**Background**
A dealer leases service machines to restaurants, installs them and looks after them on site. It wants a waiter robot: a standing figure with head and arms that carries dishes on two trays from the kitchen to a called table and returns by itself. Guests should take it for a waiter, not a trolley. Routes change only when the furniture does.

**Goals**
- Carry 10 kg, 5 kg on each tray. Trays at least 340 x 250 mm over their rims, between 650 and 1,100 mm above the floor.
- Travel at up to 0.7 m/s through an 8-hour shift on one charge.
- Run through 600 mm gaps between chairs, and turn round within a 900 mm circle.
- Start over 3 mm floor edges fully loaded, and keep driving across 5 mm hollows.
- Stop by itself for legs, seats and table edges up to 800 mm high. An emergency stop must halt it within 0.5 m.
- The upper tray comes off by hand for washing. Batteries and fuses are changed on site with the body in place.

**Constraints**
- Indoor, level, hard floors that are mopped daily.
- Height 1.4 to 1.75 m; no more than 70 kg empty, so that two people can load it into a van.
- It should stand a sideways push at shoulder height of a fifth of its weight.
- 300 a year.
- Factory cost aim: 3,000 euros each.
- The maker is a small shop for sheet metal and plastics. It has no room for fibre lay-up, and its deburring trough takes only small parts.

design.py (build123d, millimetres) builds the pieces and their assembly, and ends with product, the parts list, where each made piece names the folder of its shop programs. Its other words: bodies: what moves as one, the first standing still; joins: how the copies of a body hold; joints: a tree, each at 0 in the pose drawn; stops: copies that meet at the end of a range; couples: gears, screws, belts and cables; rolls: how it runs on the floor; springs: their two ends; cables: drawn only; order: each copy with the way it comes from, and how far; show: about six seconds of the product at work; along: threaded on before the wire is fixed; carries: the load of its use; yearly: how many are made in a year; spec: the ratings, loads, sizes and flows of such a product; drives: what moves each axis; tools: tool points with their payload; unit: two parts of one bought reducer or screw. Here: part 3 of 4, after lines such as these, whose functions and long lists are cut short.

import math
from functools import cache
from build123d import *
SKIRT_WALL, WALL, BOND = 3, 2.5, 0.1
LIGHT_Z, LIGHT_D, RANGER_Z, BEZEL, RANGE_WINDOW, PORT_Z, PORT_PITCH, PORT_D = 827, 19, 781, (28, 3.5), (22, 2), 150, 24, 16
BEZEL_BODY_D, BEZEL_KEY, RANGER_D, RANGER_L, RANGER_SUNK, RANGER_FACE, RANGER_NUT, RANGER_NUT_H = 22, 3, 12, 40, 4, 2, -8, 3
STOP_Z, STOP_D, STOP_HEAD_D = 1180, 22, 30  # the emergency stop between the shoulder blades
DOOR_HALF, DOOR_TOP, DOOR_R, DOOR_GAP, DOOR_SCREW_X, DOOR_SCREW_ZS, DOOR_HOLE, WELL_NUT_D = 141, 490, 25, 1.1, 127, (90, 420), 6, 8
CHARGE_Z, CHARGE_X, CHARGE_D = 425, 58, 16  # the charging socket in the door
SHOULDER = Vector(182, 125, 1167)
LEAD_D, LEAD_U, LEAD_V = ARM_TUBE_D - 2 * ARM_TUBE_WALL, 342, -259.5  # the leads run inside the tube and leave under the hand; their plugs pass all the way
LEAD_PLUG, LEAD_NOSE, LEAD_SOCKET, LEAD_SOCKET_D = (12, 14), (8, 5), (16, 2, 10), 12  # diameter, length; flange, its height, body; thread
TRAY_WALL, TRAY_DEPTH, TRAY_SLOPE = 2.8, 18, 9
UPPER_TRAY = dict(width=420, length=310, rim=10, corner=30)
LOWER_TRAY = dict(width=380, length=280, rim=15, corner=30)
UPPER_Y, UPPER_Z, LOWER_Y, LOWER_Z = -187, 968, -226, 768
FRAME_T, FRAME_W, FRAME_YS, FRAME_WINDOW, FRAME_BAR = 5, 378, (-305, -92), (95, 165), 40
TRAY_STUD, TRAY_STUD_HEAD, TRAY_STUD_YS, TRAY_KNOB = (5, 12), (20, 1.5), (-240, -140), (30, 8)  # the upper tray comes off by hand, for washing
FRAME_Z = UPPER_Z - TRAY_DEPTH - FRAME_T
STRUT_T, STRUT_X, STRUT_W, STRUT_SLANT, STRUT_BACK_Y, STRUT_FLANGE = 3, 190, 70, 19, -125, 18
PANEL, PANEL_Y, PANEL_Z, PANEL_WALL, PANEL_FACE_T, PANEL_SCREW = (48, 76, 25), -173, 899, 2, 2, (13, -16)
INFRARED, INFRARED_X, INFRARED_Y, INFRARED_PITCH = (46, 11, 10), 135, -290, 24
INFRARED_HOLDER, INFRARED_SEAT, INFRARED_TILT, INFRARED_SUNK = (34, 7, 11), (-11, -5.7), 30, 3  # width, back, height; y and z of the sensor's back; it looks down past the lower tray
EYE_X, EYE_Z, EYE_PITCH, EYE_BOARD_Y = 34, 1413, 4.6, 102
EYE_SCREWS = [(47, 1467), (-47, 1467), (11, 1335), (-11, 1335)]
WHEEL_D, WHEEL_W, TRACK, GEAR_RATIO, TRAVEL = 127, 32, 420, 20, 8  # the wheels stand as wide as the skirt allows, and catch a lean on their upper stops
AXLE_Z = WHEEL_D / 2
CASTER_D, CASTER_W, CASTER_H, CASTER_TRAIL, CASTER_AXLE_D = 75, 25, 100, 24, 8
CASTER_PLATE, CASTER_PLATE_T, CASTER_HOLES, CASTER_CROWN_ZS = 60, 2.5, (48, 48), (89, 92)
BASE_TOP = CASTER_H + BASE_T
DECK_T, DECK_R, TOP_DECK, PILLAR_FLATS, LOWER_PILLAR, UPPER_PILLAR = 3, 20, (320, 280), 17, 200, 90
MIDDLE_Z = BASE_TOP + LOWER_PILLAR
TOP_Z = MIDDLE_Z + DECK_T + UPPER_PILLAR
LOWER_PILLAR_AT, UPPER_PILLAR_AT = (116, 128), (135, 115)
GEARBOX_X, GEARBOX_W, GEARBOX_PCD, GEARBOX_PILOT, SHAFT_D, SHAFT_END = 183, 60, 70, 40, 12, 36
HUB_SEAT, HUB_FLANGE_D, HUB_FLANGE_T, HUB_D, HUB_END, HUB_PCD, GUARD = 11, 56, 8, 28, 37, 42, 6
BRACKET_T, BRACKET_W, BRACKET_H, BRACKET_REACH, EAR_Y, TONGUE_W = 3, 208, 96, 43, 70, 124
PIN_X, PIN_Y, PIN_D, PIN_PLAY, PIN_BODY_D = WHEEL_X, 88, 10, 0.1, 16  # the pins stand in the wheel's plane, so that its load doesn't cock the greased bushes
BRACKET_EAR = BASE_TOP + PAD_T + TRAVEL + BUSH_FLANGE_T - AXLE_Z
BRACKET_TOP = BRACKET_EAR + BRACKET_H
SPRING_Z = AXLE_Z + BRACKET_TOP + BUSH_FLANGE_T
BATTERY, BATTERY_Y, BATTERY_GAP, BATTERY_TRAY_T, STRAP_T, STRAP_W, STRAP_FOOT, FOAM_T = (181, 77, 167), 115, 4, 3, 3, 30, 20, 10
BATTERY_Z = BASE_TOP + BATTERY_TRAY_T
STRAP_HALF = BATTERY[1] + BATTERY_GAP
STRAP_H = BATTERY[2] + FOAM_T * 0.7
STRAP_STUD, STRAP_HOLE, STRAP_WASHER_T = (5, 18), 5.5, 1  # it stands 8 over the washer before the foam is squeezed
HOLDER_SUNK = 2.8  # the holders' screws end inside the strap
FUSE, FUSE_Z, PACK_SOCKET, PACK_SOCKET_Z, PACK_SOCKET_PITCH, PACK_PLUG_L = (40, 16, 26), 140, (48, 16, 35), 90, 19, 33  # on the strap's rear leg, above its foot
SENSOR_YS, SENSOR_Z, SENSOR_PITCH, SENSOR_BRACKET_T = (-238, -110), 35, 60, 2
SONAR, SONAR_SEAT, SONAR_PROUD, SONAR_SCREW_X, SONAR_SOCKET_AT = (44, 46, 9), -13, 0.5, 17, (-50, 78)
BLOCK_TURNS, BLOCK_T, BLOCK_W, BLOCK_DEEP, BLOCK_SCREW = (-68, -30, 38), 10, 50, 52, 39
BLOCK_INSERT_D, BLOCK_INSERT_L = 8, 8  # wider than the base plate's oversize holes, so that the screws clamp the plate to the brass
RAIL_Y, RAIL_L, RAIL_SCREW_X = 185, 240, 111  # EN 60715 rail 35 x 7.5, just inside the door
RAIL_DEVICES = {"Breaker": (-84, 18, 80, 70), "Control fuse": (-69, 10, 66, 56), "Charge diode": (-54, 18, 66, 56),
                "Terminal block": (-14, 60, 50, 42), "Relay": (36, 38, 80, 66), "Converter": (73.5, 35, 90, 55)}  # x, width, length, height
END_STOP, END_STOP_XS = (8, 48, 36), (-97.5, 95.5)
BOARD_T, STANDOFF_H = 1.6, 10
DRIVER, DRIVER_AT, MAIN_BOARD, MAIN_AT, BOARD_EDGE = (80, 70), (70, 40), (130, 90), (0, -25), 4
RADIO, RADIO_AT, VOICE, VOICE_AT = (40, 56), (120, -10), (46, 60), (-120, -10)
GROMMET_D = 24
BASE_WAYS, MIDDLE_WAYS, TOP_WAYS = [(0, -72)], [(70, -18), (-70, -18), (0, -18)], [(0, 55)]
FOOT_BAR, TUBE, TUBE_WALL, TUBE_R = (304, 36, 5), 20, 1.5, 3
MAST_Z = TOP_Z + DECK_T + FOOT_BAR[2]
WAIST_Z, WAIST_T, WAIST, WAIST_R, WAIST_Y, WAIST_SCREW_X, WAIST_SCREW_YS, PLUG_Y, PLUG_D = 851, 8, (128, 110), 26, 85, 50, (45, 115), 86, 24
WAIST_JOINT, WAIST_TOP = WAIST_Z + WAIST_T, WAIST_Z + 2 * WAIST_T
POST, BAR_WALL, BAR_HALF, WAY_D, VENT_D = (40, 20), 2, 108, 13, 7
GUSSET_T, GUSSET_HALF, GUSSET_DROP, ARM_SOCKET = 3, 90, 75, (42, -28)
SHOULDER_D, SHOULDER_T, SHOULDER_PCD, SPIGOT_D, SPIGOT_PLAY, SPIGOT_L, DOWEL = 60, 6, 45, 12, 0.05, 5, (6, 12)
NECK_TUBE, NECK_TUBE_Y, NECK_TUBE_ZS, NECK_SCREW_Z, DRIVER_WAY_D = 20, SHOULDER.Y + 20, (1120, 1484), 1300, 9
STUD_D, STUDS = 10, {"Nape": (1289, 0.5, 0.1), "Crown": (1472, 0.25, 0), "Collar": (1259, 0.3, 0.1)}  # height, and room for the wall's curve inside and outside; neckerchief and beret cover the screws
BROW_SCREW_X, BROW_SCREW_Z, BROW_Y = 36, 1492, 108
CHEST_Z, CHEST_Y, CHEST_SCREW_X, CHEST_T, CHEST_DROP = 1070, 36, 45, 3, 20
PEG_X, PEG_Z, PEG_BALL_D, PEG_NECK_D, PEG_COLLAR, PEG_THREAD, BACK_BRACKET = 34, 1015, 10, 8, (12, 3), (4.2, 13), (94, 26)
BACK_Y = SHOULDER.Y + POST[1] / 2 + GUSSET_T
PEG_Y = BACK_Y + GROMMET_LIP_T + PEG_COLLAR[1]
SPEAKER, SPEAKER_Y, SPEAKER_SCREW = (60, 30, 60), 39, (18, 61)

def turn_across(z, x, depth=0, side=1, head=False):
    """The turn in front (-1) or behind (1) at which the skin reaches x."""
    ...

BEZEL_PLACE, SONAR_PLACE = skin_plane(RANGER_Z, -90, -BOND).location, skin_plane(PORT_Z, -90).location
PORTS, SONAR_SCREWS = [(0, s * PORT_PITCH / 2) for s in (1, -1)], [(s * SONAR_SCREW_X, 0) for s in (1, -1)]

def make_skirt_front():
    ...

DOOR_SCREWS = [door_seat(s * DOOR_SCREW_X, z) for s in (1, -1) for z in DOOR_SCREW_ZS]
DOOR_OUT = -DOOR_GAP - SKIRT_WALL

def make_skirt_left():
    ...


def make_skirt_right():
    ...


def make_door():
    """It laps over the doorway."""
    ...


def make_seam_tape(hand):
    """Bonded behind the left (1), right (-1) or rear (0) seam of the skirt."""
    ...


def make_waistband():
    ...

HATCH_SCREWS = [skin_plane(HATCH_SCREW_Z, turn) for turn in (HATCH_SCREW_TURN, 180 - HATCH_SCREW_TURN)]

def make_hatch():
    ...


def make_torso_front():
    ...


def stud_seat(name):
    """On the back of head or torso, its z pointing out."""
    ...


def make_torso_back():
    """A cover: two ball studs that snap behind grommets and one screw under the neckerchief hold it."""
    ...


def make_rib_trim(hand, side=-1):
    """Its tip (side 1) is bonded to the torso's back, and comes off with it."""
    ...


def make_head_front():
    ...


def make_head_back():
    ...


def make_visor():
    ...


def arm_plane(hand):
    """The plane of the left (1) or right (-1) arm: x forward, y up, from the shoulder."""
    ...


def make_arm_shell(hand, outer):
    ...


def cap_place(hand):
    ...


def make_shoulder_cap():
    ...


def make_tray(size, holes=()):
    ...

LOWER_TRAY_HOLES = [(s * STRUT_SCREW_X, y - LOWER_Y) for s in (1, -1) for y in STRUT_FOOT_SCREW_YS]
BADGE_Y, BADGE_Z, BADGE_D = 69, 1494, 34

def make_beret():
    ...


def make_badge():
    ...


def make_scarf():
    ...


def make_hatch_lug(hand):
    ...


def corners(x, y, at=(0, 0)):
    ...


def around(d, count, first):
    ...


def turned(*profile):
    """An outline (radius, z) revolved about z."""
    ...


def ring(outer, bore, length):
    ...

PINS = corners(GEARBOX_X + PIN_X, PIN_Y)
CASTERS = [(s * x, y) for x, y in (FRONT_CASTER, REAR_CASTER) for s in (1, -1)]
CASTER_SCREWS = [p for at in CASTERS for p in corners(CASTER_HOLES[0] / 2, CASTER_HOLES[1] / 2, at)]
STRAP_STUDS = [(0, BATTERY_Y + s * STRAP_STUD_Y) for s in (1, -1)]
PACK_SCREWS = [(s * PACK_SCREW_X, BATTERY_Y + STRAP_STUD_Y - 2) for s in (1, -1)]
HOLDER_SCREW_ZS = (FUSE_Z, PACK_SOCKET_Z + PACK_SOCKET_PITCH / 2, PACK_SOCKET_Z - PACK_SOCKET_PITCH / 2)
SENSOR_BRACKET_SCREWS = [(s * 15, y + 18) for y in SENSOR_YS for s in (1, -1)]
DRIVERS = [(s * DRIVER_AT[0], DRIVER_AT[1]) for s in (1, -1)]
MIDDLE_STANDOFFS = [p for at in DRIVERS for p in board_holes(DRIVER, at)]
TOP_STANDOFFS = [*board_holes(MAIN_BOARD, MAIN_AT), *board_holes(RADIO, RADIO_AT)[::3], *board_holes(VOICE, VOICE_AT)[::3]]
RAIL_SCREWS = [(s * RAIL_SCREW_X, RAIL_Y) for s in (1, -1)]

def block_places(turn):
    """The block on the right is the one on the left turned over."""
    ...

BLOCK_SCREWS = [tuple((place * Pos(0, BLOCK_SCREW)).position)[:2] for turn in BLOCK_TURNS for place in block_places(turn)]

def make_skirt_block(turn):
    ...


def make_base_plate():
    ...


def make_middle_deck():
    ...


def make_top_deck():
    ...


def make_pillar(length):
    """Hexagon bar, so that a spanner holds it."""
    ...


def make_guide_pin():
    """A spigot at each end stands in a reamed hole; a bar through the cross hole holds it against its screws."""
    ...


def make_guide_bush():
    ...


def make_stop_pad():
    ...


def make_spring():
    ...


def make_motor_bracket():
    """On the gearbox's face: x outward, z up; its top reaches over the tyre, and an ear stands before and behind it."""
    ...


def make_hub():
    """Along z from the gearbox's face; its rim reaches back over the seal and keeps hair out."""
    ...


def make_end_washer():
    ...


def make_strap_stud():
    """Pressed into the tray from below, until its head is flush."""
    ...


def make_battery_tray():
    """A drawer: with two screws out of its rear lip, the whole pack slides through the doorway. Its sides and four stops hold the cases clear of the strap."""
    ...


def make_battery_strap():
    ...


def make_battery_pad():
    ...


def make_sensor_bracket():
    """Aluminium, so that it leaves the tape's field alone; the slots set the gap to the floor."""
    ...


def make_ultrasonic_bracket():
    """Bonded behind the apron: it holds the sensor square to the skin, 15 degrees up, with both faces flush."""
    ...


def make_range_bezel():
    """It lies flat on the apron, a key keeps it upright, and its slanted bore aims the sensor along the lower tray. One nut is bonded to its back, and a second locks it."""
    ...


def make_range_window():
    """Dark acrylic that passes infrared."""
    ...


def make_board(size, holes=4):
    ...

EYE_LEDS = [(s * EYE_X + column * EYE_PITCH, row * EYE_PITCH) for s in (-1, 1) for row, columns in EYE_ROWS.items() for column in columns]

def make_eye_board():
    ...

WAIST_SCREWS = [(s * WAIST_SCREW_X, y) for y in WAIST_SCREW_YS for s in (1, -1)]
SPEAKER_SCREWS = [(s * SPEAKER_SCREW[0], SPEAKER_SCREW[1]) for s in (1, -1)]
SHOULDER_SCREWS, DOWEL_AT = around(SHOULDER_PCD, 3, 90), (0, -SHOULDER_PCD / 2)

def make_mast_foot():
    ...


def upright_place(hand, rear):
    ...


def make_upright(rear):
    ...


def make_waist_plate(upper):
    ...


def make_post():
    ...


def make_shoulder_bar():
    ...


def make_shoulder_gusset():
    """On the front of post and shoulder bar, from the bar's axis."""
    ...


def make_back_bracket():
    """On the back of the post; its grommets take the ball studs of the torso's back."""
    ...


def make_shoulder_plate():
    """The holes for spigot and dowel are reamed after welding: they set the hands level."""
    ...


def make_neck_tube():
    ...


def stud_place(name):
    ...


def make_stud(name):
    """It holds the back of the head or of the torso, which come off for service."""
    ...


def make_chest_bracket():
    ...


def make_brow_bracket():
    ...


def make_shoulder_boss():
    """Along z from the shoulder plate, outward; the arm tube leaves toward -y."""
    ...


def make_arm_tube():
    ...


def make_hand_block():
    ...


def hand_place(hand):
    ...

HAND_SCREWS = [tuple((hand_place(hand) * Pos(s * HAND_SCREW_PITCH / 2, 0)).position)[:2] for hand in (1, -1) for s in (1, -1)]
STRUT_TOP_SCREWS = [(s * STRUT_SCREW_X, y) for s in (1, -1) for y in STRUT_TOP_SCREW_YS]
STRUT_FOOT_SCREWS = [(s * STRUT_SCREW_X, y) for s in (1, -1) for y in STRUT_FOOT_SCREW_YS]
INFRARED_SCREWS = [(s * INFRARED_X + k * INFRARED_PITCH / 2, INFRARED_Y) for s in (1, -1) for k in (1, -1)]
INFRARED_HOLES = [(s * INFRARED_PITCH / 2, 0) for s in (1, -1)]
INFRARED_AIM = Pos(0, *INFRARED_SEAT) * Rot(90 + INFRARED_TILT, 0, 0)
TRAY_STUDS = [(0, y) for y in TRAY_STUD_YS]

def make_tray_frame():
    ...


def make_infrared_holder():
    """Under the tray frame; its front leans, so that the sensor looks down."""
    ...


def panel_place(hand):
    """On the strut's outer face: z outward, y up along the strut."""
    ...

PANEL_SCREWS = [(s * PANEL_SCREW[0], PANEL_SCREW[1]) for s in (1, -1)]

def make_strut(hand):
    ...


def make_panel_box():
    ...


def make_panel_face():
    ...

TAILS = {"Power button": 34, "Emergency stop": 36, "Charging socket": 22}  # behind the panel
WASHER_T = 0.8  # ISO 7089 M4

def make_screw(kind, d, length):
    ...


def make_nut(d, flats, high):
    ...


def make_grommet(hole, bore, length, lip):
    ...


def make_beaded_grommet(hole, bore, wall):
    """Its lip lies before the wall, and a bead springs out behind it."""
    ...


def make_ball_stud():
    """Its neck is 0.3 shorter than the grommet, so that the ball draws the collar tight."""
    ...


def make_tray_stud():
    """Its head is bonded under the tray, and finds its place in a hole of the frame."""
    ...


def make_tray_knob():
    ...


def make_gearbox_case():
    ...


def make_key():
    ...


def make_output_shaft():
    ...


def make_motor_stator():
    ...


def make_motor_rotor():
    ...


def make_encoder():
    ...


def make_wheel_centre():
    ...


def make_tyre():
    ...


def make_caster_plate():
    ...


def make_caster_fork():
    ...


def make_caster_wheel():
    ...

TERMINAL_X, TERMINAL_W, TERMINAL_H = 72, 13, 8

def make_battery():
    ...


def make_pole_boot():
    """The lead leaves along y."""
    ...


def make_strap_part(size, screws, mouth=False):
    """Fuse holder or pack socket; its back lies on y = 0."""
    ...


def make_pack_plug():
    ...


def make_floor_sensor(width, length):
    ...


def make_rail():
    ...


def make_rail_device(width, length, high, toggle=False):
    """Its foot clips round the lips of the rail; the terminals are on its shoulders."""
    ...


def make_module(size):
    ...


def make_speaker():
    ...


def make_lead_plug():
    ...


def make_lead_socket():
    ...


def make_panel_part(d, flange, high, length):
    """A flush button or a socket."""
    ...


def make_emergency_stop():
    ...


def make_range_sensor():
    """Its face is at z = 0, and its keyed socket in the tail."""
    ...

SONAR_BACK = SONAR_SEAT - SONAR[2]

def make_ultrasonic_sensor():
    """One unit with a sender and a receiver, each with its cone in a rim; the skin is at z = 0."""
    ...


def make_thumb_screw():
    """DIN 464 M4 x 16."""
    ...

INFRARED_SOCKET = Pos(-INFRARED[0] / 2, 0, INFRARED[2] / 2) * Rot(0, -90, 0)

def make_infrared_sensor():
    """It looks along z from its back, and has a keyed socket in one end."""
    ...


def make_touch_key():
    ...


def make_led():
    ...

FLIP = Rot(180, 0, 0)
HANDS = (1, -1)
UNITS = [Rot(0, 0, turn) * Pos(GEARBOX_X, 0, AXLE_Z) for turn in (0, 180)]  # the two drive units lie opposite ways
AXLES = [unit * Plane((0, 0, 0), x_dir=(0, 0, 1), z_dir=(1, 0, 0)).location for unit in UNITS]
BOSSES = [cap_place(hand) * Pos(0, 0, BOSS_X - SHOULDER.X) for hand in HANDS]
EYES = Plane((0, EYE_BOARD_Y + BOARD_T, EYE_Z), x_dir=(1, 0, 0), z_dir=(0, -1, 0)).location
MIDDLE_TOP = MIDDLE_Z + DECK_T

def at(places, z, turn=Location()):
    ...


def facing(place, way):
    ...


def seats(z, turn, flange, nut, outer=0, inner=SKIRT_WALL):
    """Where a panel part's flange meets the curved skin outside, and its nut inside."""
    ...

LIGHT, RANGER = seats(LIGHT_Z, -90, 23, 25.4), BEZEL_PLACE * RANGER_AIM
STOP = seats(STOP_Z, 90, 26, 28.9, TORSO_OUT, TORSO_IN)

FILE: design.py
CHARGE = seats(CHARGE_Z, turn_across(CHARGE_Z, CHARGE_X), 20, 22, DOOR_OUT - 0.05, -DOOR_GAP)
INFRARED_HOLDERS = [Pos(hand * INFRARED_X, INFRARED_Y, FRAME_Z) for hand in HANDS]
INFRAREDS = [holder * INFRARED_AIM * Rot(0, 0, turn) for holder, turn in zip(INFRARED_HOLDERS, (0, 180))]  # both sockets face inward
SONAR_SOCKET = Pos(*SONAR_SOCKET_AT, TOP_Z + DECK_T)
ARM_SOCKETS = [facing((hand * ARM_SOCKET[0], SHOULDER.Y - TUBE / 2, SHOULDER.Z + ARM_SOCKET[1]), (0, 1, 0)) for hand in HANDS]
STRUT_SOCKETS = [panel_place(hand) * Pos(0, 0, -STRUT_T) * FLIP for hand in HANDS]
LEAD_SOCKETS = [*ARM_SOCKETS, *STRUT_SOCKETS, SONAR_SOCKET]

PLUGS = {**{f"{name}-1": seat[0] * Pos(0, 0, -TAILS[name]) * FLIP for name, seat in zip(TAILS, (LIGHT, STOP, CHARGE))},
         "Range sensor-1": RANGER * Pos(0, 0, RANGER_FACE - RANGER_L) * FLIP, "Ultrasonic sensor-1": SONAR_PLACE * Pos(0, 0, SONAR_BACK) * FLIP,
         **{f"Infrared sensor-{n}": place * INFRARED_SOCKET for n, place in enumerate(INFRAREDS, 1)},
         **{f"Lead socket-{n}": place * Pos(0, 0, LEAD_SOCKET[1]) for n, place in enumerate(LEAD_SOCKETS, 1)}}
LEG_Y = BATTERY_Y + STRAP_HALF + STRAP_T
POLES = [Pos(x * TERMINAL_X, BATTERY_Y + y * BATTERY[1] / 2, BATTERY_Z + BATTERY[2]) * Rot(0, 0, turn) for x, y, turn in ((-1, -1, 0), (1, -1, -90), (-1, 1, 180), (1, 1, 0))]

if __name__ == "__main__":
    M8, M8_LONG, M6, M5, M5_LONG, M4, M4_LONG, M3 = (make_screw(*size) for size in (("cap", 8, 16), ("cap", 8, 20), ("cap", 6, 14), ("cap", 5, 12), ("cap", 5, 16), ("button", 4, 6), ("button", 4, 8), ("pan", 3, 6)))
    lower_pillar, upper_pillar, guide_pin, bush, pad, spring = make_pillar(LOWER_PILLAR), make_pillar(UPPER_PILLAR), make_guide_pin(), make_guide_bush(), make_stop_pad(), make_spring()
    bracket, hub, end_washer, key, wheel, tyre = make_motor_bracket(), make_hub(), make_end_washer(), make_key(), make_wheel_centre(), make_tyre()
    case, shaft, stator, rotor, encoder = make_gearbox_case(), make_output_shaft(), make_motor_stator(), make_motor_rotor(), make_encoder()
    outer_race, inner_race, seal, rotor_bearing = ring(28, 17.2, 8), ring(17.1, SHAFT_D - 0.02, 8), ring(28, SHAFT_D, 5), ring(19, 6, 6)  # 6001 and 626
    caster_plate, caster_fork, caster_wheel, battery = make_caster_plate(), make_caster_fork(), make_caster_wheel(), make_battery()
    sensor_bracket, driver, foot, front_upright, rear_upright = make_sensor_bracket(), make_board(DRIVER), make_mast_foot(), make_upright(False), make_upright(True)
    shoulder_plate, shoulder_boss, arm_tube, hand_block, cap = make_shoulder_plate(), make_shoulder_boss(), make_arm_tube(), make_hand_block(), make_shoulder_cap()
    panel_box, panel_face, touch_key, infrared, led = make_panel_box(), make_panel_face(), make_touch_key(), make_infrared_sensor(), make_led()
    blocks = [make_skirt_block(turn) for turn in BLOCK_TURNS]
    standoff, insert_m5, insert_m4, foot_nut, strap_stud, strap_nut = ring(4.2, 3, STANDOFF_H), ring(BLOCK_INSERT_D, 5, -BLOCK_INSERT_L), ring(5, 4, -6), make_nut(4, 7, 5), make_strap_stud(), make_nut(5, 8, 6.2)
    clinch = turned((2, -0.9), (2.7, -0.9), (2.7, 0), (3.95, 0), (3.95, 2), (2, 2))
    grommet, peg_grommet, lead_grommet, ball_stud = make_grommet(GROMMET_D, 18, 5, 3), make_beaded_grommet(WAY_D, PEG_NECK_D, GUSSET_T), make_beaded_grommet(LEAD_D, 6, 3), make_ball_stud()
    tray_stud, tray_knob, infrared_holder, strap_washer = make_tray_stud(), make_tray_knob(), make_infrared_holder(), ring(10, 5.3, STRAP_WASHER_T)
    end_stop, washer, boot, lead_plug, lead_socket, thumb_screw = make_rail_device(*END_STOP), ring(9, 4.3, WASHER_T), make_pole_boot(), make_lead_plug(), make_lead_socket(), make_thumb_screw()
    well_nut = turned((2, -13), (WELL_NUT_D / 2 - 0.5, -13), (WELL_NUT_D / 2 + 0.1, -12), (WELL_NUT_D / 2 + 0.1, 0), (5.5, 0), (5.5, 1), (2, 1))
    dowel = turned((0, 0), (2.4, 0), (DOWEL[0] / 2, 0.6), (DOWEL[0] / 2, DOWEL[1] - 0.6), (2.4, DOWEL[1]), (0, DOWEL[1]))
    on_rail = lambda name, **more: Pos(RAIL_DEVICES[name][0], RAIL_Y, MIDDLE_TOP) * make_rail_device(*RAIL_DEVICES[name][1:], **more)
    assembly = Compound(children=[
        Pos(0, 0, CASTER_H) * make_base_plate(),  # Base plate-1
        *[p * caster_plate for p in at(CASTERS, 0)],  # Caster plate
        *[p * caster_fork for p in at(CASTERS, 0)],  # Caster fork
        *[p * Pos(0, CASTER_TRAIL, CASTER_D / 2) * Rot(0, 90, 0) * caster_wheel for p in at(CASTERS, 0)],  # Caster wheel
        *[p * make_screw("cap", 6, 12) for p in at(CASTER_SCREWS, CASTER_H - CASTER_PLATE_T, FLIP)],  # Caster screw
        *[Pos(0, y, CASTER_H) * sensor_bracket for y in SENSOR_YS],  # Sensor bracket
        *[p * M4_LONG for p in at(SENSOR_BRACKET_SCREWS, CASTER_H - SENSOR_BRACKET_T, FLIP)],  # Sensor bracket screw
        Pos(0, SENSOR_YS[0], SENSOR_Z) * make_floor_sensor(160, 25),  # Tape sensor-1
        Pos(0, SENSOR_YS[1], SENSOR_Z) * make_floor_sensor(100, 60),  # Tag reader-1
        *[facing((s * SENSOR_PITCH / 2, y + SENSOR_BRACKET_T, SENSOR_Z), (0, 1, 0)) * make_screw("button", 4, 10) for y in SENSOR_YS for s in HANDS],  # Sensor screw
        Pos(0, BATTERY_Y, BASE_TOP) * make_battery_tray(),  # Battery tray-1
        *[Pos(0, BATTERY_Y, BATTERY_Z) * Rot(0, 0, turn) * Pos(0, -BATTERY[1] / 2) * battery for turn in (0, 180)],  # Battery
        Pos(0, BATTERY_Y, BATTERY_Z) * make_battery_strap(),  # Battery strap-1
        Pos(0, BATTERY_Y, BATTERY_Z + STRAP_H - FOAM_T) * make_battery_pad(),  # Battery pad-1
        *[p * strap_stud for p in at(STRAP_STUDS, BASE_TOP)],  # Strap stud
        *[p * strap_washer for p in at(STRAP_STUDS, BATTERY_Z + STRAP_T)],  # Strap washer
        *[p * strap_nut for p in at(STRAP_STUDS, BATTERY_Z + STRAP_T + STRAP_WASHER_T)],  # Strap nut
        *[p * boot for p in POLES],  # Pole boot
        Pos(0, LEG_Y, BATTERY_Z + FUSE_Z) * make_strap_part(FUSE, [0]),  # Fuse holder-1
        Pos(0, LEG_Y, BATTERY_Z + PACK_SOCKET_Z) * make_strap_part(PACK_SOCKET, [PACK_SOCKET_PITCH / 2, -PACK_SOCKET_PITCH / 2], mouth=True),  # Pack socket-1
        Pos(0, LEG_Y, BATTERY_Z + PACK_SOCKET_Z) * make_pack_plug(),  # Pack plug-1
        *[facing((0, LEG_Y + FUSE[1] - HOLDER_SUNK, BATTERY_Z + z), (0, 1, 0)) * make_screw("pan", 3, 16) for z in HOLDER_SCREW_ZS],  # Holder screw
        *[p * M5 for p in at(PACK_SCREWS, BATTERY_Z)],  # Pack screw
        *[unit * bracket for unit in UNITS],  # Motor bracket
        *[unit * Pos(PIN_X, s * PIN_Y, z) * turn * bush for unit in UNITS for z, turn in ((BRACKET_TOP, FLIP), (BRACKET_EAR, Location())) for s in HANDS],  # Guide bush
        *[axle * case for axle in AXLES],  # Gearbox case
        *[axle * shaft for axle in AXLES],  # Output shaft
        *[axle * Pos(0, 0, z) * outer_race for axle in AXLES for z in (-10, -24)],  # Output bearing outer ring
        *[axle * Pos(0, 0, z) * inner_race for axle in AXLES for z in (-10, -24)],  # Output bearing inner ring
        *[axle * Pos(0, 0, -2) * seal for axle in AXLES],  # Shaft seal
        *[axle * stator for axle in AXLES],  # Motor stator
        *[axle * rotor for axle in AXLES],  # Motor rotor
        *[axle * Pos(0, 0, z) * rotor_bearing for axle in AXLES for z in (-51, -111)],  # Rotor bearing
        *[axle * encoder for axle in AXLES],  # Encoder
        *[axle * p * M5 for axle in AXLES for p in at(around(GEARBOX_PCD, 4, 45), BRACKET_T)],  # Gearbox screw
        *[axle * key for axle in AXLES],  # Key
        *[axle * hub for axle in AXLES],  # Wheel hub
        *[p * end_washer for p in [axle * Pos(0, 0, HUB_END) for axle in AXLES] + at(PINS, CASTER_H, FLIP) + at(PINS, MIDDLE_TOP)],  # End washer
        *[axle * Pos(0, 0, HUB_END + BRACKET_T) * M5 for axle in AXLES],  # End screw
        *[axle * wheel for axle in AXLES],  # Wheel centre
        *[axle * tyre for axle in AXLES],  # Tyre
        *[axle * p * M5_LONG for axle in AXLES for p in at(around(HUB_PCD, 4, 45), HUB_SEAT + HUB_FLANGE_T + 8)],  # Wheel screw
        *[p * guide_pin for p in at(PINS, BASE_TOP)],  # Guide pin
        *[p * pad for z in (BASE_TOP, SPRING_Z + TRAVEL) for p in at(PINS, z)],  # Stop pad
        *[p * spring for p in at(PINS, SPRING_Z)],  # Spring
        *[p * make_screw("cap", 5, 20) for p in at(PINS, CASTER_H - BRACKET_T, FLIP) + at(PINS, MIDDLE_TOP + BRACKET_T)],  # Pin screw
        *[p * lower_pillar for p in at(corners(*LOWER_PILLAR_AT), BASE_TOP)],  # Lower pillar
        Pos(0, 0, MIDDLE_Z) * make_middle_deck(),  # Middle deck-1
        *[p * upper_pillar for p in at(corners(*UPPER_PILLAR_AT), MIDDLE_TOP)],  # Upper pillar
        *[p * M8_LONG for p in at(corners(*LOWER_PILLAR_AT), CASTER_H, FLIP)],  # Base screw
        *[p * M8 for p in at(corners(*LOWER_PILLAR_AT), MIDDLE_TOP) + at(corners(*UPPER_PILLAR_AT), MIDDLE_Z, FLIP)],  # Pillar screw
        Pos(0, 0, TOP_Z) * make_top_deck(),  # Top deck-1
        *[p * grommet for p in at(BASE_WAYS, BASE_TOP) + at(MIDDLE_WAYS, MIDDLE_TOP) + at(TOP_WAYS, TOP_Z + DECK_T)],  # Grommet
        *[p * standoff for p in at(MIDDLE_STANDOFFS, MIDDLE_Z) + at(TOP_STANDOFFS, TOP_Z)],  # Standoff
        *[p * M3 for p in at(MIDDLE_STANDOFFS, MIDDLE_Z + STANDOFF_H + BOARD_T) + at(TOP_STANDOFFS, TOP_Z + STANDOFF_H + BOARD_T)],  # Board screw
        *[p * driver for p in at(DRIVERS, MIDDLE_Z + STANDOFF_H)],  # Driver board
        Pos(*MAIN_AT, TOP_Z + STANDOFF_H) * make_board(MAIN_BOARD),  # Main board-1
        Pos(*RADIO_AT, TOP_Z + STANDOFF_H) * make_module(RADIO),  # Radio module-1
        Pos(*VOICE_AT, TOP_Z + STANDOFF_H) * make_module(VOICE),  # Voice module-1
        Pos(0, RAIL_Y, MIDDLE_TOP) * make_rail(),  # Rail-1
        *[p * clinch for p in at(RAIL_SCREWS, MIDDLE_Z, FLIP)],  # Clinch nut
        *[p * M4 for p in at(RAIL_SCREWS, MIDDLE_TOP + 1)],  # Rail screw
        on_rail("Breaker", toggle=True),  # Breaker-1
        on_rail("Control fuse"),  # Control fuse-1
        on_rail("Charge diode"),  # Charge diode-1
        on_rail("Terminal block"),  # Terminal block-1
        on_rail("Relay"),  # Relay-1
        on_rail("Converter"),  # Converter-1
        *[Pos(x, RAIL_Y, MIDDLE_TOP) * end_stop for x in END_STOP_XS],  # End stop
        *[Pos(0, s * UPPER_PILLAR_AT[1], TOP_Z + DECK_T) * foot for s in (-1, 1)],  # Mast foot
        *[upright_place(hand, False) * front_upright for hand in HANDS],  # Front upright
        *[upright_place(hand, True) * rear_upright for hand in HANDS],  # Rear upright
        Pos(0, WAIST_Y, WAIST_Z) * make_waist_plate(False),  # Mast plate-1
        *[p * M8_LONG for p in at(corners(*UPPER_PILLAR_AT), MAST_Z)],  # Mast screw
        Pos(0, WAIST_Y, WAIST_JOINT) * make_waist_plate(True),  # Waist plate-1
        *[p * M8 for p in at(WAIST_SCREWS, WAIST_TOP)],  # Waist screw
        Pos(0, SHOULDER.Y, WAIST_TOP) * make_post(),  # Post-1
        Pos(0, SHOULDER.Y, SHOULDER.Z) * make_shoulder_bar(),  # Shoulder bar-1
        Plane.XZ.offset(TUBE / 2 - SHOULDER.Y).location * Pos(0, SHOULDER.Z) * make_shoulder_gusset(),  # Shoulder gusset-1
        *[p * Pos(0, 0, -SHOULDER_T) * shoulder_plate for p in BOSSES],  # Shoulder plate
        Pos(0, NECK_TUBE_Y, NECK_TUBE_ZS[0]) * make_neck_tube(),  # Neck tube-1
        stud_place("Nape").location * make_stud("Nape"),  # Nape stud-1
        stud_place("Crown").location * make_stud("Crown"),  # Crown stud-1
        stud_place("Collar").location * make_stud("Collar"),  # Collar stud-1
        Plane.XZ.offset(-BACK_Y).location * Pos(0, PEG_Z) * make_back_bracket(),  # Back bracket-1
        *[facing((s * PEG_X, BACK_Y, PEG_Z), (0, 1, 0)) * peg_grommet for s in HANDS],  # Peg grommet
        Pos(0, CHEST_Y, CHEST_Z) * make_chest_bracket(),  # Chest bracket-1
        Pos(0, BROW_Y, BROW_SCREW_Z) * make_brow_bracket(),  # Brow bracket-1
        Pos(0, PLUG_Y, WAIST_JOINT) * FLIP * turned((0, -24), (PLUG_D / 2 - 2, -24), (PLUG_D / 2 - 2, -14), (PLUG_D / 2, -14), (PLUG_D / 2, 0), (15, 0), (15, 3), (12, 3), (12, 12), (10, 12), (10, 2), (0, 2)),  # Waist socket-1
        Pos(0, PLUG_Y, WAIST_TOP) * make_nut(PLUG_D, 28, 3),  # Waist socket nut-1
        Pos(0, PLUG_Y, WAIST_JOINT) * FLIP * turned((0, 2), (10, 2), (10, 12), (13, 12), (13, 26), (11, 34), (0, 34)),  # Waist plug-1
        Pos(0, SPEAKER_Y, WAIST_TOP) * make_speaker(),  # Speaker-1
        *[p * M4_LONG for p in at(SPEAKER_SCREWS, WAIST_TOP + 3)],  # Speaker screw
        Location() * make_skirt_front(),  # Skirt front-1
        Location() * make_skirt_left(),  # Skirt left-1
        Location() * make_skirt_right(),  # Skirt right-1
        Location() * make_seam_tape(1),  # Seam tape left-1
        Location() * make_seam_tape(-1),  # Seam tape right-1
        Location() * make_seam_tape(0),  # Seam tape rear-1
        *[p * blocks[0] for p in block_places(BLOCK_TURNS[0])],  # Front block
        *[p * blocks[1] for p in block_places(BLOCK_TURNS[1])],  # Side block
        *[p * blocks[2] for p in block_places(BLOCK_TURNS[2])],  # Rear block
        *[p * insert_m5 for p in at(BLOCK_SCREWS, BASE_TOP, FLIP)],  # Block insert
        *[p * M5_LONG for p in at(BLOCK_SCREWS, CASTER_H, FLIP)],  # Skirt screw
        LIGHT[0] * make_panel_part(LIGHT_D, 23, 2.5, TAILS["Power button"]),  # Power button-1
        LIGHT[1] * make_nut(LIGHT_D, 22, 3),  # Power button nut-1
        BEZEL_PLACE * make_range_bezel(),  # Range bezel-1
        BEZEL_PLACE * Pos(0, 0, BEZEL[1] - RANGE_WINDOW[1]) * make_range_window(),  # Range window-1
        RANGER * Pos(0, 0, RANGER_FACE) * make_range_sensor(),  # Range sensor-1
        *[RANGER * Pos(0, 0, RANGER_NUT - k * RANGER_NUT_H) * FLIP * make_nut(RANGER_D, 15, RANGER_NUT_H) for k in (0, 1)],  # Range sensor nut
        Location() * make_ultrasonic_bracket(),  # Ultrasonic bracket-1
        SONAR_PLACE * make_ultrasonic_sensor(),  # Ultrasonic sensor-1
        *[SONAR_PLACE * p * make_screw("tapping", 2.9, 16) for p in at(SONAR_SCREWS, SONAR_BACK, FLIP)],  # Ultrasonic sensor screw
        *[p.location * well_nut for p in DOOR_SCREWS],  # Well nut
        Location() * make_door(),  # Door-1
        *[p.offset(0.2 - DOOR_OUT).location * thumb_screw for p in DOOR_SCREWS],  # Door screw
        CHARGE[0] * make_panel_part(CHARGE_D, 20, 4, TAILS["Charging socket"]),  # Charging socket-1
        CHARGE[1] * make_nut(CHARGE_D, 19, 3),  # Charging socket nut-1
        Location() * make_hatch(),  # Hatch-1
        Location() * make_hatch_lug(1),  # Hatch lug left-1
        Location() * make_hatch_lug(-1),  # Hatch lug right-1
        *[p.location * Pos(0, 0, -SKIRT_WALL - 0.4) * insert_m4 for p in HATCH_SCREWS],  # Hatch insert
        *[p.location * make_screw("button", 4, 10) for p in HATCH_SCREWS],  # Hatch screw
        Location() * make_waistband(),  # Waistband-1
        Location() * make_torso_front(),  # Torso front-1
        *[facing((s * CHEST_SCREW_X, CHEST_Y + CHEST_T, CHEST_Z), (0, 1, 0)) * make_screw("tapping", 4.2, 16) for s in HANDS],  # Chest screw
        Location() * make_torso_back(),  # Torso back-1
        stud_seat("Collar").offset(STUDS["Collar"][2]).location * make_screw("button", 4, 10),  # Back screw-1
        Location() * make_rib_trim(1),  # Rib trim left-1
        Location() * make_rib_trim(-1),  # Rib trim right-1
        Location() * make_rib_trim(1, 1),  # Rib tip left-1
        Location() * make_rib_trim(-1, 1),  # Rib tip right-1
        *[facing((s * PEG_X, PEG_Y, PEG_Z), (0, -1, 0)) * ball_stud for s in HANDS],  # Ball stud
        STOP[0] * make_emergency_stop(),  # Emergency stop-1
        STOP[1] * make_nut(STOP_D, 25, 3),  # Emergency stop nut-1
        *[p * shoulder_boss for p in BOSSES],  # Shoulder boss
        *[p * Pos(*DOWEL_AT, -SPIGOT_L) * dowel for p in BOSSES],  # Shoulder dowel
        *[p * q * M6 for p in BOSSES for q in at(SHOULDER_SCREWS, -SHOULDER_T, FLIP)],  # Shoulder screw
        *[arm_plane(hand).location * arm_tube for hand in HANDS],  # Arm tube
        *[hand_place(hand) * hand_block for hand in HANDS],  # Hand block
        arm_plane(1).location * make_arm_shell(1, True),  # Left arm outer-1
        arm_plane(1).location * make_arm_shell(1, False),  # Left arm inner-1
        arm_plane(-1).location * make_arm_shell(-1, True),  # Right arm outer-1
        arm_plane(-1).location * make_arm_shell(-1, False),  # Right arm inner-1
        *[cap_place(hand) * cap for hand in HANDS],  # Shoulder cap
        *[arm_plane(hand).location * Pos(LEAD_U, LEAD_V) * Rot(90, 0, 0) * lead_grommet for hand in HANDS],  # Lead grommet
        Location() * make_head_front(),  # Head front-1
        Location() * make_head_back(),  # Head back-1
        *[stud_seat(name).offset(STUDS[name][2]).location * make_screw("button", 4, 10) for name in ("Nape", "Crown")],  # Head screw
        Location() * make_visor(),  # Visor-1
        EYES * make_eye_board(),  # Eye board-1
        *[EYES * p * led for p in at(EYE_LEDS, BOARD_T)],  # Eye LED
        *[facing((x, EYE_BOARD_Y + BOARD_T, z), (0, 1, 0)) * make_screw("tapping", 2.9, 9.5) for x, z in EYE_SCREWS],  # Eye board screw
        facing((0, NECK_TUBE_Y - NECK_TUBE / 2 + TUBE_WALL, NECK_SCREW_Z), (0, 1, 0)) * make_screw("tapping", 4.2, 16),  # Neck screw-1
        *[facing((s * BROW_SCREW_X, BROW_Y + CHEST_T, BROW_SCREW_Z), (0, 1, 0)) * make_screw("tapping", 4.2, 16) for s in HANDS],  # Brow screw
        Pos(0, 0, FRAME_Z + FRAME_T) * make_tray_frame(),  # Tray frame-1
        *[p * make_screw("countersunk", 5, 12) for p in at(HAND_SCREWS, FRAME_Z + FRAME_T)],  # Hand screw
        Location() * make_strut(1),  # Left strut-1
        Location() * make_strut(-1),  # Right strut-1
        *[p * washer for p in at(STRUT_TOP_SCREWS, FRAME_Z - STRUT_T, FLIP)],  # Strut washer
        *[p * M4_LONG for p in at(STRUT_TOP_SCREWS, FRAME_Z - STRUT_T - WASHER_T, FLIP)],  # Strut screw
        *[p * tray_stud for p in at(TRAY_STUDS, FRAME_Z + FRAME_T, FLIP)],  # Tray stud
        *[p * tray_knob for p in at(TRAY_STUDS, FRAME_Z, FLIP)],  # Tray knob
        Pos(0, UPPER_Y, UPPER_Z) * make_tray(UPPER_TRAY),  # Upper tray-1
        Pos(0, LOWER_Y, LOWER_Z) * make_tray(LOWER_TRAY, LOWER_TRAY_HOLES),  # Lower tray-1
        *[p * make_screw("button", 4, 12) for p in at(STRUT_FOOT_SCREWS, LOWER_Z + STRUT_T)],  # Tray screw
        *[p * foot_nut for p in at(STRUT_FOOT_SCREWS, LOWER_Z - TRAY_WALL, FLIP * Rot(0, 0, 30))],  # Tray nut
        *[p * lead_socket for p in LEAD_SOCKETS],  # Lead socket
        *[p * Pos(0, 0, -wall) * FLIP * make_nut(LEAD_SOCKET_D, 15, 3) for places, wall in ((ARM_SOCKETS, GUSSET_T), (STRUT_SOCKETS, STRUT_T + PANEL_WALL), ([SONAR_SOCKET], DECK_T)) for p in places],  # Lead socket nut
        *[p * lead_plug for p in PLUGS.values()],  # Lead plug
        *[panel_place(hand) * panel_box for hand in HANDS],  # Panel box
        *[panel_place(hand) * p * make_screw("tapping", 2.9, 9.5) for hand in HANDS for p in at(PANEL_SCREWS, -STRUT_T, FLIP)],  # Panel screw
        *[panel_place(hand) * Pos(0, 0, PANEL[2] - PANEL_FACE_T) * panel_face for hand in HANDS],  # Panel face
        *[panel_place(hand) * Pos(0, 0, PANEL[2] - PANEL_FACE_T) * touch_key for hand in HANDS],  # Touch key
        *[p * infrared_holder for p in INFRARED_HOLDERS],  # Infrared holder
        *[p * make_screw("pan", 3, 14) for p in at(INFRARED_SCREWS, FRAME_Z - INFRARED_HOLDER[2], FLIP)],  # Infrared holder screw
        *[p * infrared for p in INFRAREDS],  # Infrared sensor

        *[p * q * make_screw("tapping", 2.9, 13) for p in INFRAREDS for q in at(INFRARED_HOLES, INFRARED[2] - INFRARED_SUNK)],  # Infrared sensor screw
        Location() * make_scarf(),  # Neckerchief-1
        Location() * make_beret(),  # Beret-1
        facing((0, BADGE_Y, BADGE_Z), (0, -1, 0)) * make_badge(),  # Badge-1
    ])


# ---------------------------------------------------------------- the product
def copies(name, *numbers):
    """copies("Pin", 4) are Pin-1 to Pin-4; copies("Pin", 3, 4) only those from 3 to 4."""
    return [f"{name}-{n}" for n in range(numbers[0] if len(numbers) > 1 else 1, numbers[-1] + 1)]


def share(name, each, k):
    """The copies that belong to the left (0) or the right (1) side."""
    return copies(name, k * each + 1, (k + 1) * each)


def made(material, finish, *names, **more):
    return {name: {"folder": name.lower().replace(" ", "_"), "material": material, "finish": finish, **more} for name in names}


def standard(what, *names):
    return {name: {"bought": what} for name in names}


def bought(what, finish, material, grams, *threads):
    return {"bought": what, "finish": finish, "material": material, "grams": grams, **({"threads": list(threads)} if threads else {})}


def thread(d, pitch, start, end, male=False):
    return {"male": male, "d": d, "pitch": pitch, "from": list(start), "to": list(end)}


def panel_part(name, what, d, finish, grams):
    return {name: bought(what, finish, "brass C360", grams, thread(d, 1, (0, 0, 0), (0, 0, -14), True)),
            f"{name} nut": bought(f"panel nut M{d}x1", "zinc steel", "brass C360", round(d / 8, 1), thread(d, 1, (0, 0, 0), (0, 0, 3)))}


WHITE, BLUE, STEEL, GREY = "white paint", "#0b2cae paint", "mild steel S235", "dark grey paint"
GEARMOTOR = "planetary gearbox 20:1 with DC motor 24 V 25 W 3000 rpm and Hall encoder, 60 mm flange"
CASTER, WHEEL, PLUG = "swivel castor 75 mm with two ball races, ball-bearing wheel, soft polyurethane tread, 60 kg", "drive wheel 127 x 32, polyurethane on aluminium", "keyed round connector, 16 poles, 5 A"
PACK_PLUG, LEAD_CONNECTOR = "keyed battery connector, 2 poles, 50 A", "keyed push-pull connector 12 mm, up to 6 poles, 7 A"
PIECES = {
    **made("ABS", BLUE, "Skirt front", "Waistband", "Shoulder cap"),
    **made("ABS", WHITE, "Skirt left", "Skirt right", "Hatch", "Door", "Torso front", "Torso back", "Left arm outer", "Left arm inner", "Right arm outer", "Right arm inner"),
    **made("ABS", WHITE, "Head front", "Head back", inside="black paint"),
    **made("ABS", "white plastic", "Upper tray", "Lower tray", "Panel box", "Front block", "Side block", "Rear block"),
    **made("PA12", BLUE, "Rib trim left", "Rib trim right", "Rib tip left", "Rib tip right"),
    **made("PA12", "white plastic", "Hatch lug left", "Hatch lug right", "Ultrasonic bracket"),
    **made("PA12", "black plastic", "Range bezel", "Infrared holder"),
    **made("acrylic", "#06302c plastic", "Range window"),
    **made("acrylic", "#08080c clear", "Visor"),
    **made("acrylic", "black plastic", "Panel face"),
    **made(STEEL, WHITE, "Tray frame", "Left strut", "Right strut"),
    **made(STEEL, GREY, "Base plate", "Mast foot", "Front upright", "Rear upright", "Mast plate", "Waist plate"),
    **made(STEEL, GREY, "Shoulder gusset", "Shoulder plate", "Neck tube", "Nape stud", "Crown stud", "Collar stud", "Chest bracket", "Brow bracket", "Back bracket", "Shoulder boss", "Hand block"),
    **made("structural steel S355", GREY, "Post", "Shoulder bar", "Arm tube"),
    **made(STEEL, "zinc steel", "Motor bracket", "End washer", "Battery tray", "Battery strap"),
    **made("free-cutting steel 11SMnPb30", "zinc steel", "Lower pillar", "Upper pillar", "Wheel hub"),
    **made("stainless steel 303", "stainless steel", "Guide pin"),
    **made("aluminium 5052-H32", "aluminium", "Middle deck", "Top deck", "Sensor bracket"),
    **made("phosphor bronze", "bronze", "Guide bush"),
    **made("spring steel", "blackened steel", "Spring"),
    **made("rubber", "black rubber", "Stop pad"),
    **made("foam", "black foam", "Battery pad"),
    **made("FR4", "green plastic", "Main board", "Driver board"),
    **made("FR4", "black plastic", "Eye board"),
    # Screws in wheels, gearboxes, guide pins, casters, shoulders and rack go in with medium thread locker
    **standard("ISO4762 M8x16", "Pillar screw", "Waist screw"), **standard("ISO4762 M8x20", "Base screw", "Mast screw"),
    **standard("ISO4762 M6x12", "Caster screw"), **standard("ISO4762 M6x14", "Shoulder screw"), **standard("ISO2338 6x12", "Shoulder dowel"),
    **standard("ISO4762 M5x12", "Gearbox screw", "End screw", "Pack screw"), **standard("ISO4762 M5x16", "Wheel screw", "Skirt screw"), **standard("ISO4762 M5x20", "Pin screw"),
    **standard("ISO7380 M4x6", "Rail screw"), **standard("ISO7380 M4x8", "Sensor bracket screw", "Speaker screw", "Strut screw"), **standard("ISO7089 M4", "Strut washer"),
    **standard("STUD M5x18", "Strap stud"), **standard("ISO7089 M5", "Strap washer"), **standard("ISO7040 M5", "Strap nut"),
    **standard("ISO7380 M4x10", "Sensor screw", "Hatch screw", "Head screw", "Back screw"), **standard("ISO7380 M4x12", "Tray screw"), **standard("ISO10642 M5x12", "Hand screw"),
    **standard("ISO7045 M3x6", "Board screw"), **standard("ISO7045 M3x14", "Infrared holder screw"), **standard("ISO7045 M3x16", "Holder screw"),
    **standard("TAPPING 4.2x16", "Chest screw", "Brow screw", "Neck screw"), **standard("TAPPING 2.9x9.5", "Eye board screw", "Panel screw"),
    **standard("TAPPING 2.9x13", "Infrared sensor screw"), **standard("TAPPING 2.9x16", "Ultrasonic sensor screw"),
    **standard("ISO10511 M4", "Tray nut"), **standard("STANDOFF M3x10", "Standoff"), **standard("CLINCH M4", "Clinch nut"), **standard("INSERT M4x6", "Hatch insert"),
    "Block insert": bought(f"knurled heat-set insert M5x{BLOCK_INSERT_L} for an {BLOCK_INSERT_D} hole", "brass", "brass C360", 2.4, thread(5, 0.8, (0, 0, 0), (0, 0, -BLOCK_INSERT_L))),
    "Gearbox case": bought(GEARMOTOR, "aluminium", "aluminium A380", 520, *(thread(5, 0.8, (x, y, 0), (x, y, -12)) for x, y in around(GEARBOX_PCD, 4, 45))),
    "Output shaft": bought(GEARMOTOR, "steel", "steel C45", 130, thread(5, 0.8, (0, 0, SHAFT_END), (0, 0, SHAFT_END - 13))),
    "Output bearing outer ring": bought(GEARMOTOR, "steel", "bearing steel 100Cr6", 15),
    "Output bearing inner ring": bought(GEARMOTOR, "steel", "bearing steel 100Cr6", 7),
    "Shaft seal": bought(GEARMOTOR, "black rubber", "rubber NBR", 4),
    "Motor stator": bought(GEARMOTOR, "blackened steel", STEEL, 480),
    "Motor rotor": bought(GEARMOTOR, "copper", "copper", 260),
    "Rotor bearing": bought(GEARMOTOR, "steel", "bearing steel 100Cr6", 8),
    "Encoder": bought(GEARMOTOR, "black plastic", "ABS", 20),
    "Key": bought("parallel key DIN 6885 A 4x4x18", "steel", "steel C45", 2),
    "Wheel centre": bought(WHEEL, "aluminium", "aluminium A380", 240),
    "Tyre": bought(WHEEL, "dark grey rubber", "TPU", 155),
    "Caster plate": bought(CASTER, "zinc steel", "steel DC01", 95),
    "Caster fork": bought(CASTER, "zinc steel", "steel DC01", 110),
    "Caster wheel": bought(CASTER, "grey plastic", "PA6", 80),
    "Battery": bought("sealed lead-acid battery 12 V 22 Ah", "black plastic", "ABS", 6400),
    "Tape sensor": bought("magnetic guide tape sensor 12 V 0.6 W, 16 points, RS-232", "black plastic", "ABS", 180, *(thread(4, 0.7, (s * SENSOR_PITCH / 2, 0, 0), (s * SENSOR_PITCH / 2, -10, 0)) for s in HANDS)),
    "Tag reader": bought("RFID tag reader 12 V 1 W, Wiegand", "grey plastic", "ABS", 130, *(thread(4, 0.7, (s * SENSOR_PITCH / 2, 0, 0), (s * SENSOR_PITCH / 2, -10, 0)) for s in HANDS)),
    "Rail": bought("mounting rail EN 60715 35 x 7.5, 240 long", "zinc steel", "galvanised steel DX51D", 80),
    "Pole boot": bought("insulating boot for a battery pole", "red rubber", "rubber", 3),
    "Fuse holder": bought("covered blade fuse holder with 15 A fuse", "black plastic", "PA6 V0", 25),
    "Pack socket": bought(f"{PACK_PLUG}, fixed socket", "red plastic", "PC V0", 35),
    "Pack plug": bought(f"{PACK_PLUG}, cable plug", "red plastic", "PC V0", 35),
    "Control fuse": bought("rail clip fuse holder 5 x 20 with 2.5 A fuse", "grey plastic", "PA6 V0", 18),
    "Charge diode": bought("rail clip blocking diode 45 V 10 A with 6.3 A fuse", "grey plastic", "PA6 V0", 45),
    "Breaker": bought("rail clip DC circuit breaker 10 A", "white plastic", "PA6 V0", 110),
    "Terminal block": bought("rail clip terminal block, 12 ways on two levels, 24 A", "grey plastic", "PA6 V0", 90),
    "Relay": bought("rail clip relay, coil 24 V 1.3 W with diode, three changeover contacts 10 A", "orange plastic", "PA6 V0", 150),
    "Converter": bought("rail clip DC converter 24 V to 12 V 30 W", "dark grey plastic", "PC V0", 120),
    "End stop": bought("rail clip end stop with clamping screw", "grey plastic", "PA6 V0", 8),
    "Radio module": bought("radio module 433 MHz 5 V 0.5 W, serial", "blue plastic", "FR4", 15),
    "Voice module": bought("voice playback module 12 V with 5 W amplifier", "blue plastic", "FR4", 22),
    "Speaker": bought("boxed loudspeaker 50 mm 8 ohm 5 W", "black plastic", "ABS", 110),
    "Waist socket": bought(f"{PLUG}, panel socket", "black plastic", "PA6", 25, thread(PLUG_D, 1, (0, 0, 0), (0, 0, -14), True)),
    "Waist socket nut": bought(f"panel nut M{PLUG_D}x1", "zinc steel", "brass C360", 4, thread(PLUG_D, 1, (0, 0, 0), (0, 0, 3))),
    "Waist plug": bought(f"{PLUG}, cable plug", "black plastic", "PA6", 25),
    "Grommet": bought("cable grommet 18 for a 24 hole", "black rubber", "rubber", 2),
    "Peg grommet": bought("grommet for a 10 mm ball stud, 13 hole in a 3 mm panel", "black rubber", "rubber", 0.8),
    "Ball stud": bought("ball stud 10 mm with tapping screw 4.2 x 13", "zinc steel", "cold-heading steel C10C", 10, thread(PEG_THREAD[0], -1.4, (0, 0, 0), (0, 0, -PEG_THREAD[1]), True)),
    "Lead grommet": bought("split cable grommet 6 for a 15 hole", "black rubber", "rubber", 1),
    "Lead socket": bought(f"{LEAD_CONNECTOR}, panel socket", "black plastic", "PA6", 3, thread(LEAD_SOCKET_D, 1, (0, 0, 0), (0, 0, -LEAD_SOCKET[2]), True)),
    "Lead socket nut": bought(f"panel nut M{LEAD_SOCKET_D}x1", "zinc steel", "brass C360", 1.5, thread(LEAD_SOCKET_D, 1, (0, 0, 0), (0, 0, 3))),
    "Lead plug": bought(f"{LEAD_CONNECTOR}, cable plug", "black plastic", "PA6", 4),
    "Well nut": bought("rubber well nut M4 for an 8 hole", "black rubber", "rubber", 1.5, thread(4, 0.7, (0, 0, -7), (0, 0, -13))),
    "Door screw": bought("knurled thumb screw DIN 464 M4x16", "stainless steel", "stainless steel 303", 9, thread(4, 0.7, (0, 0, 0), (0, 0, -16), True)),
    **{f"Seam tape {side}": bought("glass-fibre tape 40 x 1, laid in adhesive", "white fabric", "fabric", grams) for side, grams in (("left", 45), ("right", 45), ("rear", 15))},
    "Tray stud": bought("bonding stud M5x12 on a 20 mm head", "stainless steel", "stainless steel 316", 5, thread(TRAY_STUD[0], 0.8, (0, 0, TRAY_STUD_HEAD[1]), (0, 0, TRAY_STUD_HEAD[1] + TRAY_STUD[1]), True)),
    "Tray knob": bought("knurled thumb nut M5, 30 mm, with brass thread", "white plastic", "PA6", 8, thread(TRAY_STUD[0], 0.8, (0, 0, 0), (0, 0, TRAY_KNOB[1]))),
    **panel_part("Power button", "latching push button switch 19 mm, 24 V 5 A, with blue ring light", LIGHT_D, "#7fd4ff plastic", 25),
    "Range sensor": bought("infrared reflex sensor M12 with background suppression, 12 V 0.3 W, 30 to 250 mm", "black plastic", "brass C360", 20, thread(RANGER_D, 1, (0, 0, 0), (0, 0, -RANGER_L), True)),
    "Range sensor nut": bought(f"panel nut M{RANGER_D}x1", "zinc steel", "brass C360", 1.5, thread(RANGER_D, 1, (0, 0, 0), (0, 0, 3))),
    "Ultrasonic sensor": bought("ultrasonic distance sensor with 16 mm sender and receiver, 12 V 0.4 W, 60 degree cone, 0.02 to 3 m, RS-485", "black plastic", "ABS", 25),
    **panel_part("Charging socket", "charging socket 16 mm, 3 poles, 7 A", CHARGE_D, "chrome", 15),
    **panel_part("Emergency stop", "emergency stop switch 22 mm, low 30 mm mushroom head, twist to release, normally closed, 24 V 5 A", STOP_D, "red plastic", 45),
    "Touch key": bought("capacitive touch key module 12 V 0.3 W with blue backlight", "blue plastic", "FR4", 12),
    "Infrared sensor": bought("infrared time-of-flight obstacle sensor 12 V 0.3 W, 8 x 8 zones over 60 x 60 degrees, to 2 m, RS-485", "black plastic", "PBT-GF30", 15),
    "Eye LED": bought("red LED 3 mm, 2 V 10 mA", "#ff2a14 plastic", "acrylic", 0.1),
    "Neckerchief": bought("neckerchief", "#a9bde6 fabric", "fabric", 25),
    "Beret": bought("felt beret, size 59", "black felt", "felt", 90),
    "Badge": bought("iron-on embroidered cap badge 34 mm", "#e2be2a fabric", "fabric", 2),
}

SIDES = ("left", "right")
GEARMOTOR_FIXED = (("Gearbox case", 1), ("Output bearing outer ring", 2), ("Shaft seal", 1), ("Motor stator", 1), ("Rotor bearing", 2), ("Encoder", 1))
GEARMOTOR_OUTPUT = (("Output shaft", 1), ("Output bearing inner ring", 2))
shares = lambda kinds, k: [c for name, each in kinds for c in share(name, each, k)]
BODIES, JOINTS = {"frame": ["Base plate-1"]}, []
for k, side in enumerate(SIDES):
    axle = {"at": [HANDS[k] * TRACK / 2, 0, AXLE_Z], "axis": [1, 0, 0]}
    BODIES[f"{side} carriage"] = shares((("Motor bracket", 1), ("Guide bush", 4), ("Gearbox screw", 4), *GEARMOTOR_FIXED), k)
    BODIES[f"{side} wheel"] = shares((*GEARMOTOR_OUTPUT, ("Key", 1), ("Wheel hub", 1), ("End washer", 1), ("End screw", 1), ("Wheel centre", 1), ("Tyre", 1), ("Wheel screw", 4)), k)
    BODIES[f"{side} rotor"] = share("Motor rotor", 1, k)
    JOINTS += [{"name": f"{side} suspension", "type": "slide", "on": "frame", "moves": f"{side} carriage", "at": [*PINS[k], SPRING_Z], "axis": [0, 0, 1], "range": [-TRAVEL, TRAVEL]},
               {"name": f"{side} wheel", "type": "hinge", "on": f"{side} carriage", "moves": f"{side} wheel", **axle},
               {"name": f"{side} rotor", "type": "hinge", "on": f"{side} carriage", "moves": f"{side} rotor", **axle}]
for n, (x, y) in enumerate(CASTERS, 1):
    BODIES[f"caster fork {n}"], BODIES[f"caster wheel {n}"] = [f"Caster fork-{n}"], [f"Caster wheel-{n}"]
    JOINTS += [{"name": f"caster swivel {n}", "type": "hinge", "on": "frame", "moves": f"caster fork {n}", "at": [x, y, CASTER_CROWN_ZS[0]], "axis": [0, 0, 1]},
               {"name": f"caster wheel {n}", "type": "hinge", "on": f"caster fork {n}", "moves": f"caster wheel {n}", "at": [x, y + CASTER_TRAIL, CASTER_D / 2], "axis": [1, 0, 0]}]


def joined(how, first, *others):
    return [[other, first, how] for other in others]


def paired(how, firsts, seconds):
    return [[a, b, how] for a, b in zip(firsts, seconds)]


UPRIGHTS = copies("Front upright", 2) + copies("Rear upright", 2)
BLOCKS = copies("Front block", 2) + copies("Side block", 2) + copies("Rear block", 2)
ON_RAIL = ["End stop-1", *(f"{name}-1" for name in RAIL_DEVICES), "End stop-2"]
PLUG_OF = dict(zip(PLUGS, copies("Lead plug", len(PLUGS))))
ARM_SHELLS = [[f"{side} arm inner-1", f"{side} arm outer-1"] for side in ("Left", "Right")]
JOINS = [
    # MIG fillet welds, each frame in its fixture; the holes that place arms, rack, torso and head are drilled afterwards
    *joined("weld", "Mast foot-1", *UPRIGHTS[:2]), *joined("weld", "Mast foot-2", *UPRIGHTS[2:]), *joined("weld", "Mast plate-1", *UPRIGHTS),
    *joined("weld", "Post-1", "Waist plate-1", "Shoulder bar-1", "Neck tube-1", "Chest bracket-1", "Back bracket-1", "Shoulder gusset-1"),
    *joined("weld", "Shoulder bar-1", *copies("Shoulder plate", 2), "Neck tube-1", "Shoulder gusset-1"),
    *joined("weld", "Neck tube-1", "Brow bracket-1", "Nape stud-1", "Crown stud-1", "Collar stud-1"),
    *paired("weld", copies("Arm tube", 2), copies("Shoulder boss", 2)), *paired("weld", copies("Hand block", 2), copies("Arm tube", 2)),
    *joined("press", "Motor bracket-1", *share("Guide bush", 4, 0)), *joined("press", "Motor bracket-2", *share("Guide bush", 4, 1)),
    *paired("press", copies("Stop pad", 8), copies("Guide pin", 4) * 2),
    *joined("press", "Base plate-1", "Grommet-1"), *joined("press", "Middle deck-1", *copies("Grommet", 2, 4), *copies("Standoff", 8), *copies("Clinch nut", 2)),
    *joined("press", "Top deck-1", "Grommet-5", *copies("Standoff", 9, 16)),
    *paired("press", copies("Block insert", 6), BLOCKS), *paired("press", copies("Hatch insert", 2), ["Hatch lug left-1", "Hatch lug right-1"]),  # melted in with a hot tip
    *paired("press", copies("Shoulder dowel", 2), copies("Shoulder boss", 2)),
    *joined("press", "Back bracket-1", *copies("Peg grommet", 2)), *paired("snap", copies("Ball stud", 2), copies("Peg grommet", 2)),
    *joined("press", "Battery tray-1", *copies("Strap stud", 2)), *(join for k, shells in enumerate(ARM_SHELLS, 1) for join in joined("snap", f"Lead grommet-{k}", *shells)),
    *joined("press", "Skirt left-1", *share("Well nut", 2, 0)), *joined("press", "Skirt right-1", *share("Well nut", 2, 1)),
    *joined("press", "Battery-1", *share("Pole boot", 2, 0)), *joined("press", "Battery-2", *share("Pole boot", 2, 1)),
    ["Waist plug-1", "Waist socket-1", "press"], ["Pack plug-1", "Pack socket-1", "press"], *([plug, part, "press"] for part, plug in PLUG_OF.items()),  # plugged in and latched
    *joined("clamp", "Rail-1", *ON_RAIL),
    *joined("solder", "Eye board-1", *copies("Eye LED", len(EYE_LEDS))),
    # Methacrylate adhesive on masked faces; the skirt's panels cure strapped over a buck, and the arms and their caps in a cradle
    *joined("glue", "Skirt front-1", "Skirt left-1", "Skirt right-1", *BLOCKS[:4], "Waistband-1", "Ultrasonic bracket-1", "Range bezel-1"), *joined("glue", "Range bezel-1", "Range window-1", "Range sensor nut-1"),
    *joined("glue", "Skirt left-1", "Skirt right-1", "Side block-1", "Rear block-1", "Hatch lug left-1", "Waistband-1"), *joined("glue", "Skirt right-1", "Side block-2", "Rear block-2", "Hatch lug right-1", "Waistband-1"),
    *joined("glue", "Seam tape left-1", "Skirt front-1", "Skirt left-1"), *joined("glue", "Seam tape right-1", "Skirt front-1", "Skirt right-1"), *joined("glue", "Seam tape rear-1", "Skirt left-1", "Skirt right-1"),
    *joined("glue", "Torso front-1", "Rib trim left-1", "Rib trim right-1"), *joined("glue", "Torso back-1", "Rib tip left-1", "Rib tip right-1"), ["Visor-1", "Head front-1", "glue"],
    *(join for k, (inner, outer) in enumerate(ARM_SHELLS, 1) for join in joined("glue", outer, inner, f"Arm tube-{k}", f"Shoulder cap-{k}") + joined("glue", inner, f"Arm tube-{k}", f"Shoulder cap-{k}")),
    *paired("glue", copies("Panel face", 2), copies("Panel box", 2)), *paired("glue", copies("Touch key", 2), copies("Panel face", 2)),
    *joined("glue", "Upper tray-1", *copies("Tray stud", 2)),
    ["Battery pad-1", "Battery strap-1", "glue"],  # self-adhesive
    *joined("rests", "Battery tray-1", *copies("Battery", 2)),  # and pressed down by the strap's foam
    ["Neckerchief-1", "Torso front-1", "rests"], ["Neckerchief-1", "Torso back-1", "rests"], ["Beret-1", "Head front-1", "rests"], ["Beret-1", "Head back-1", "rests"], ["Badge-1", "Beret-1", "glue"],
]

ABOVE, BELOW, FRONT, BEHIND = (0, 0, 1), (0, 0, -1), (0, -1, 0), (0, 1, 0)


def put(what, way=None, travel=40):
    return {"put": [what] if isinstance(what, str) else what, **({"from": list(way), "travel": travel} if way is not None else {})}


def group(name, way, travel, first, *rest):
    return [{"group": name, "steps": [put(first), *rest]}, put(f"@{name}", way, travel)]


def outward(place):
    return tuple(Plane(place).z_dir)


def plug_in(part):
    return put(PLUG_OF[part], outward(PLUGS[part]), 12)


def fit_panel_part(name, seat):
    return [put(f"{name}-1", outward(seat[0]), 45), put(f"{name} nut-1", outward(seat[1]), 40), plug_in(f"{name}-1")]
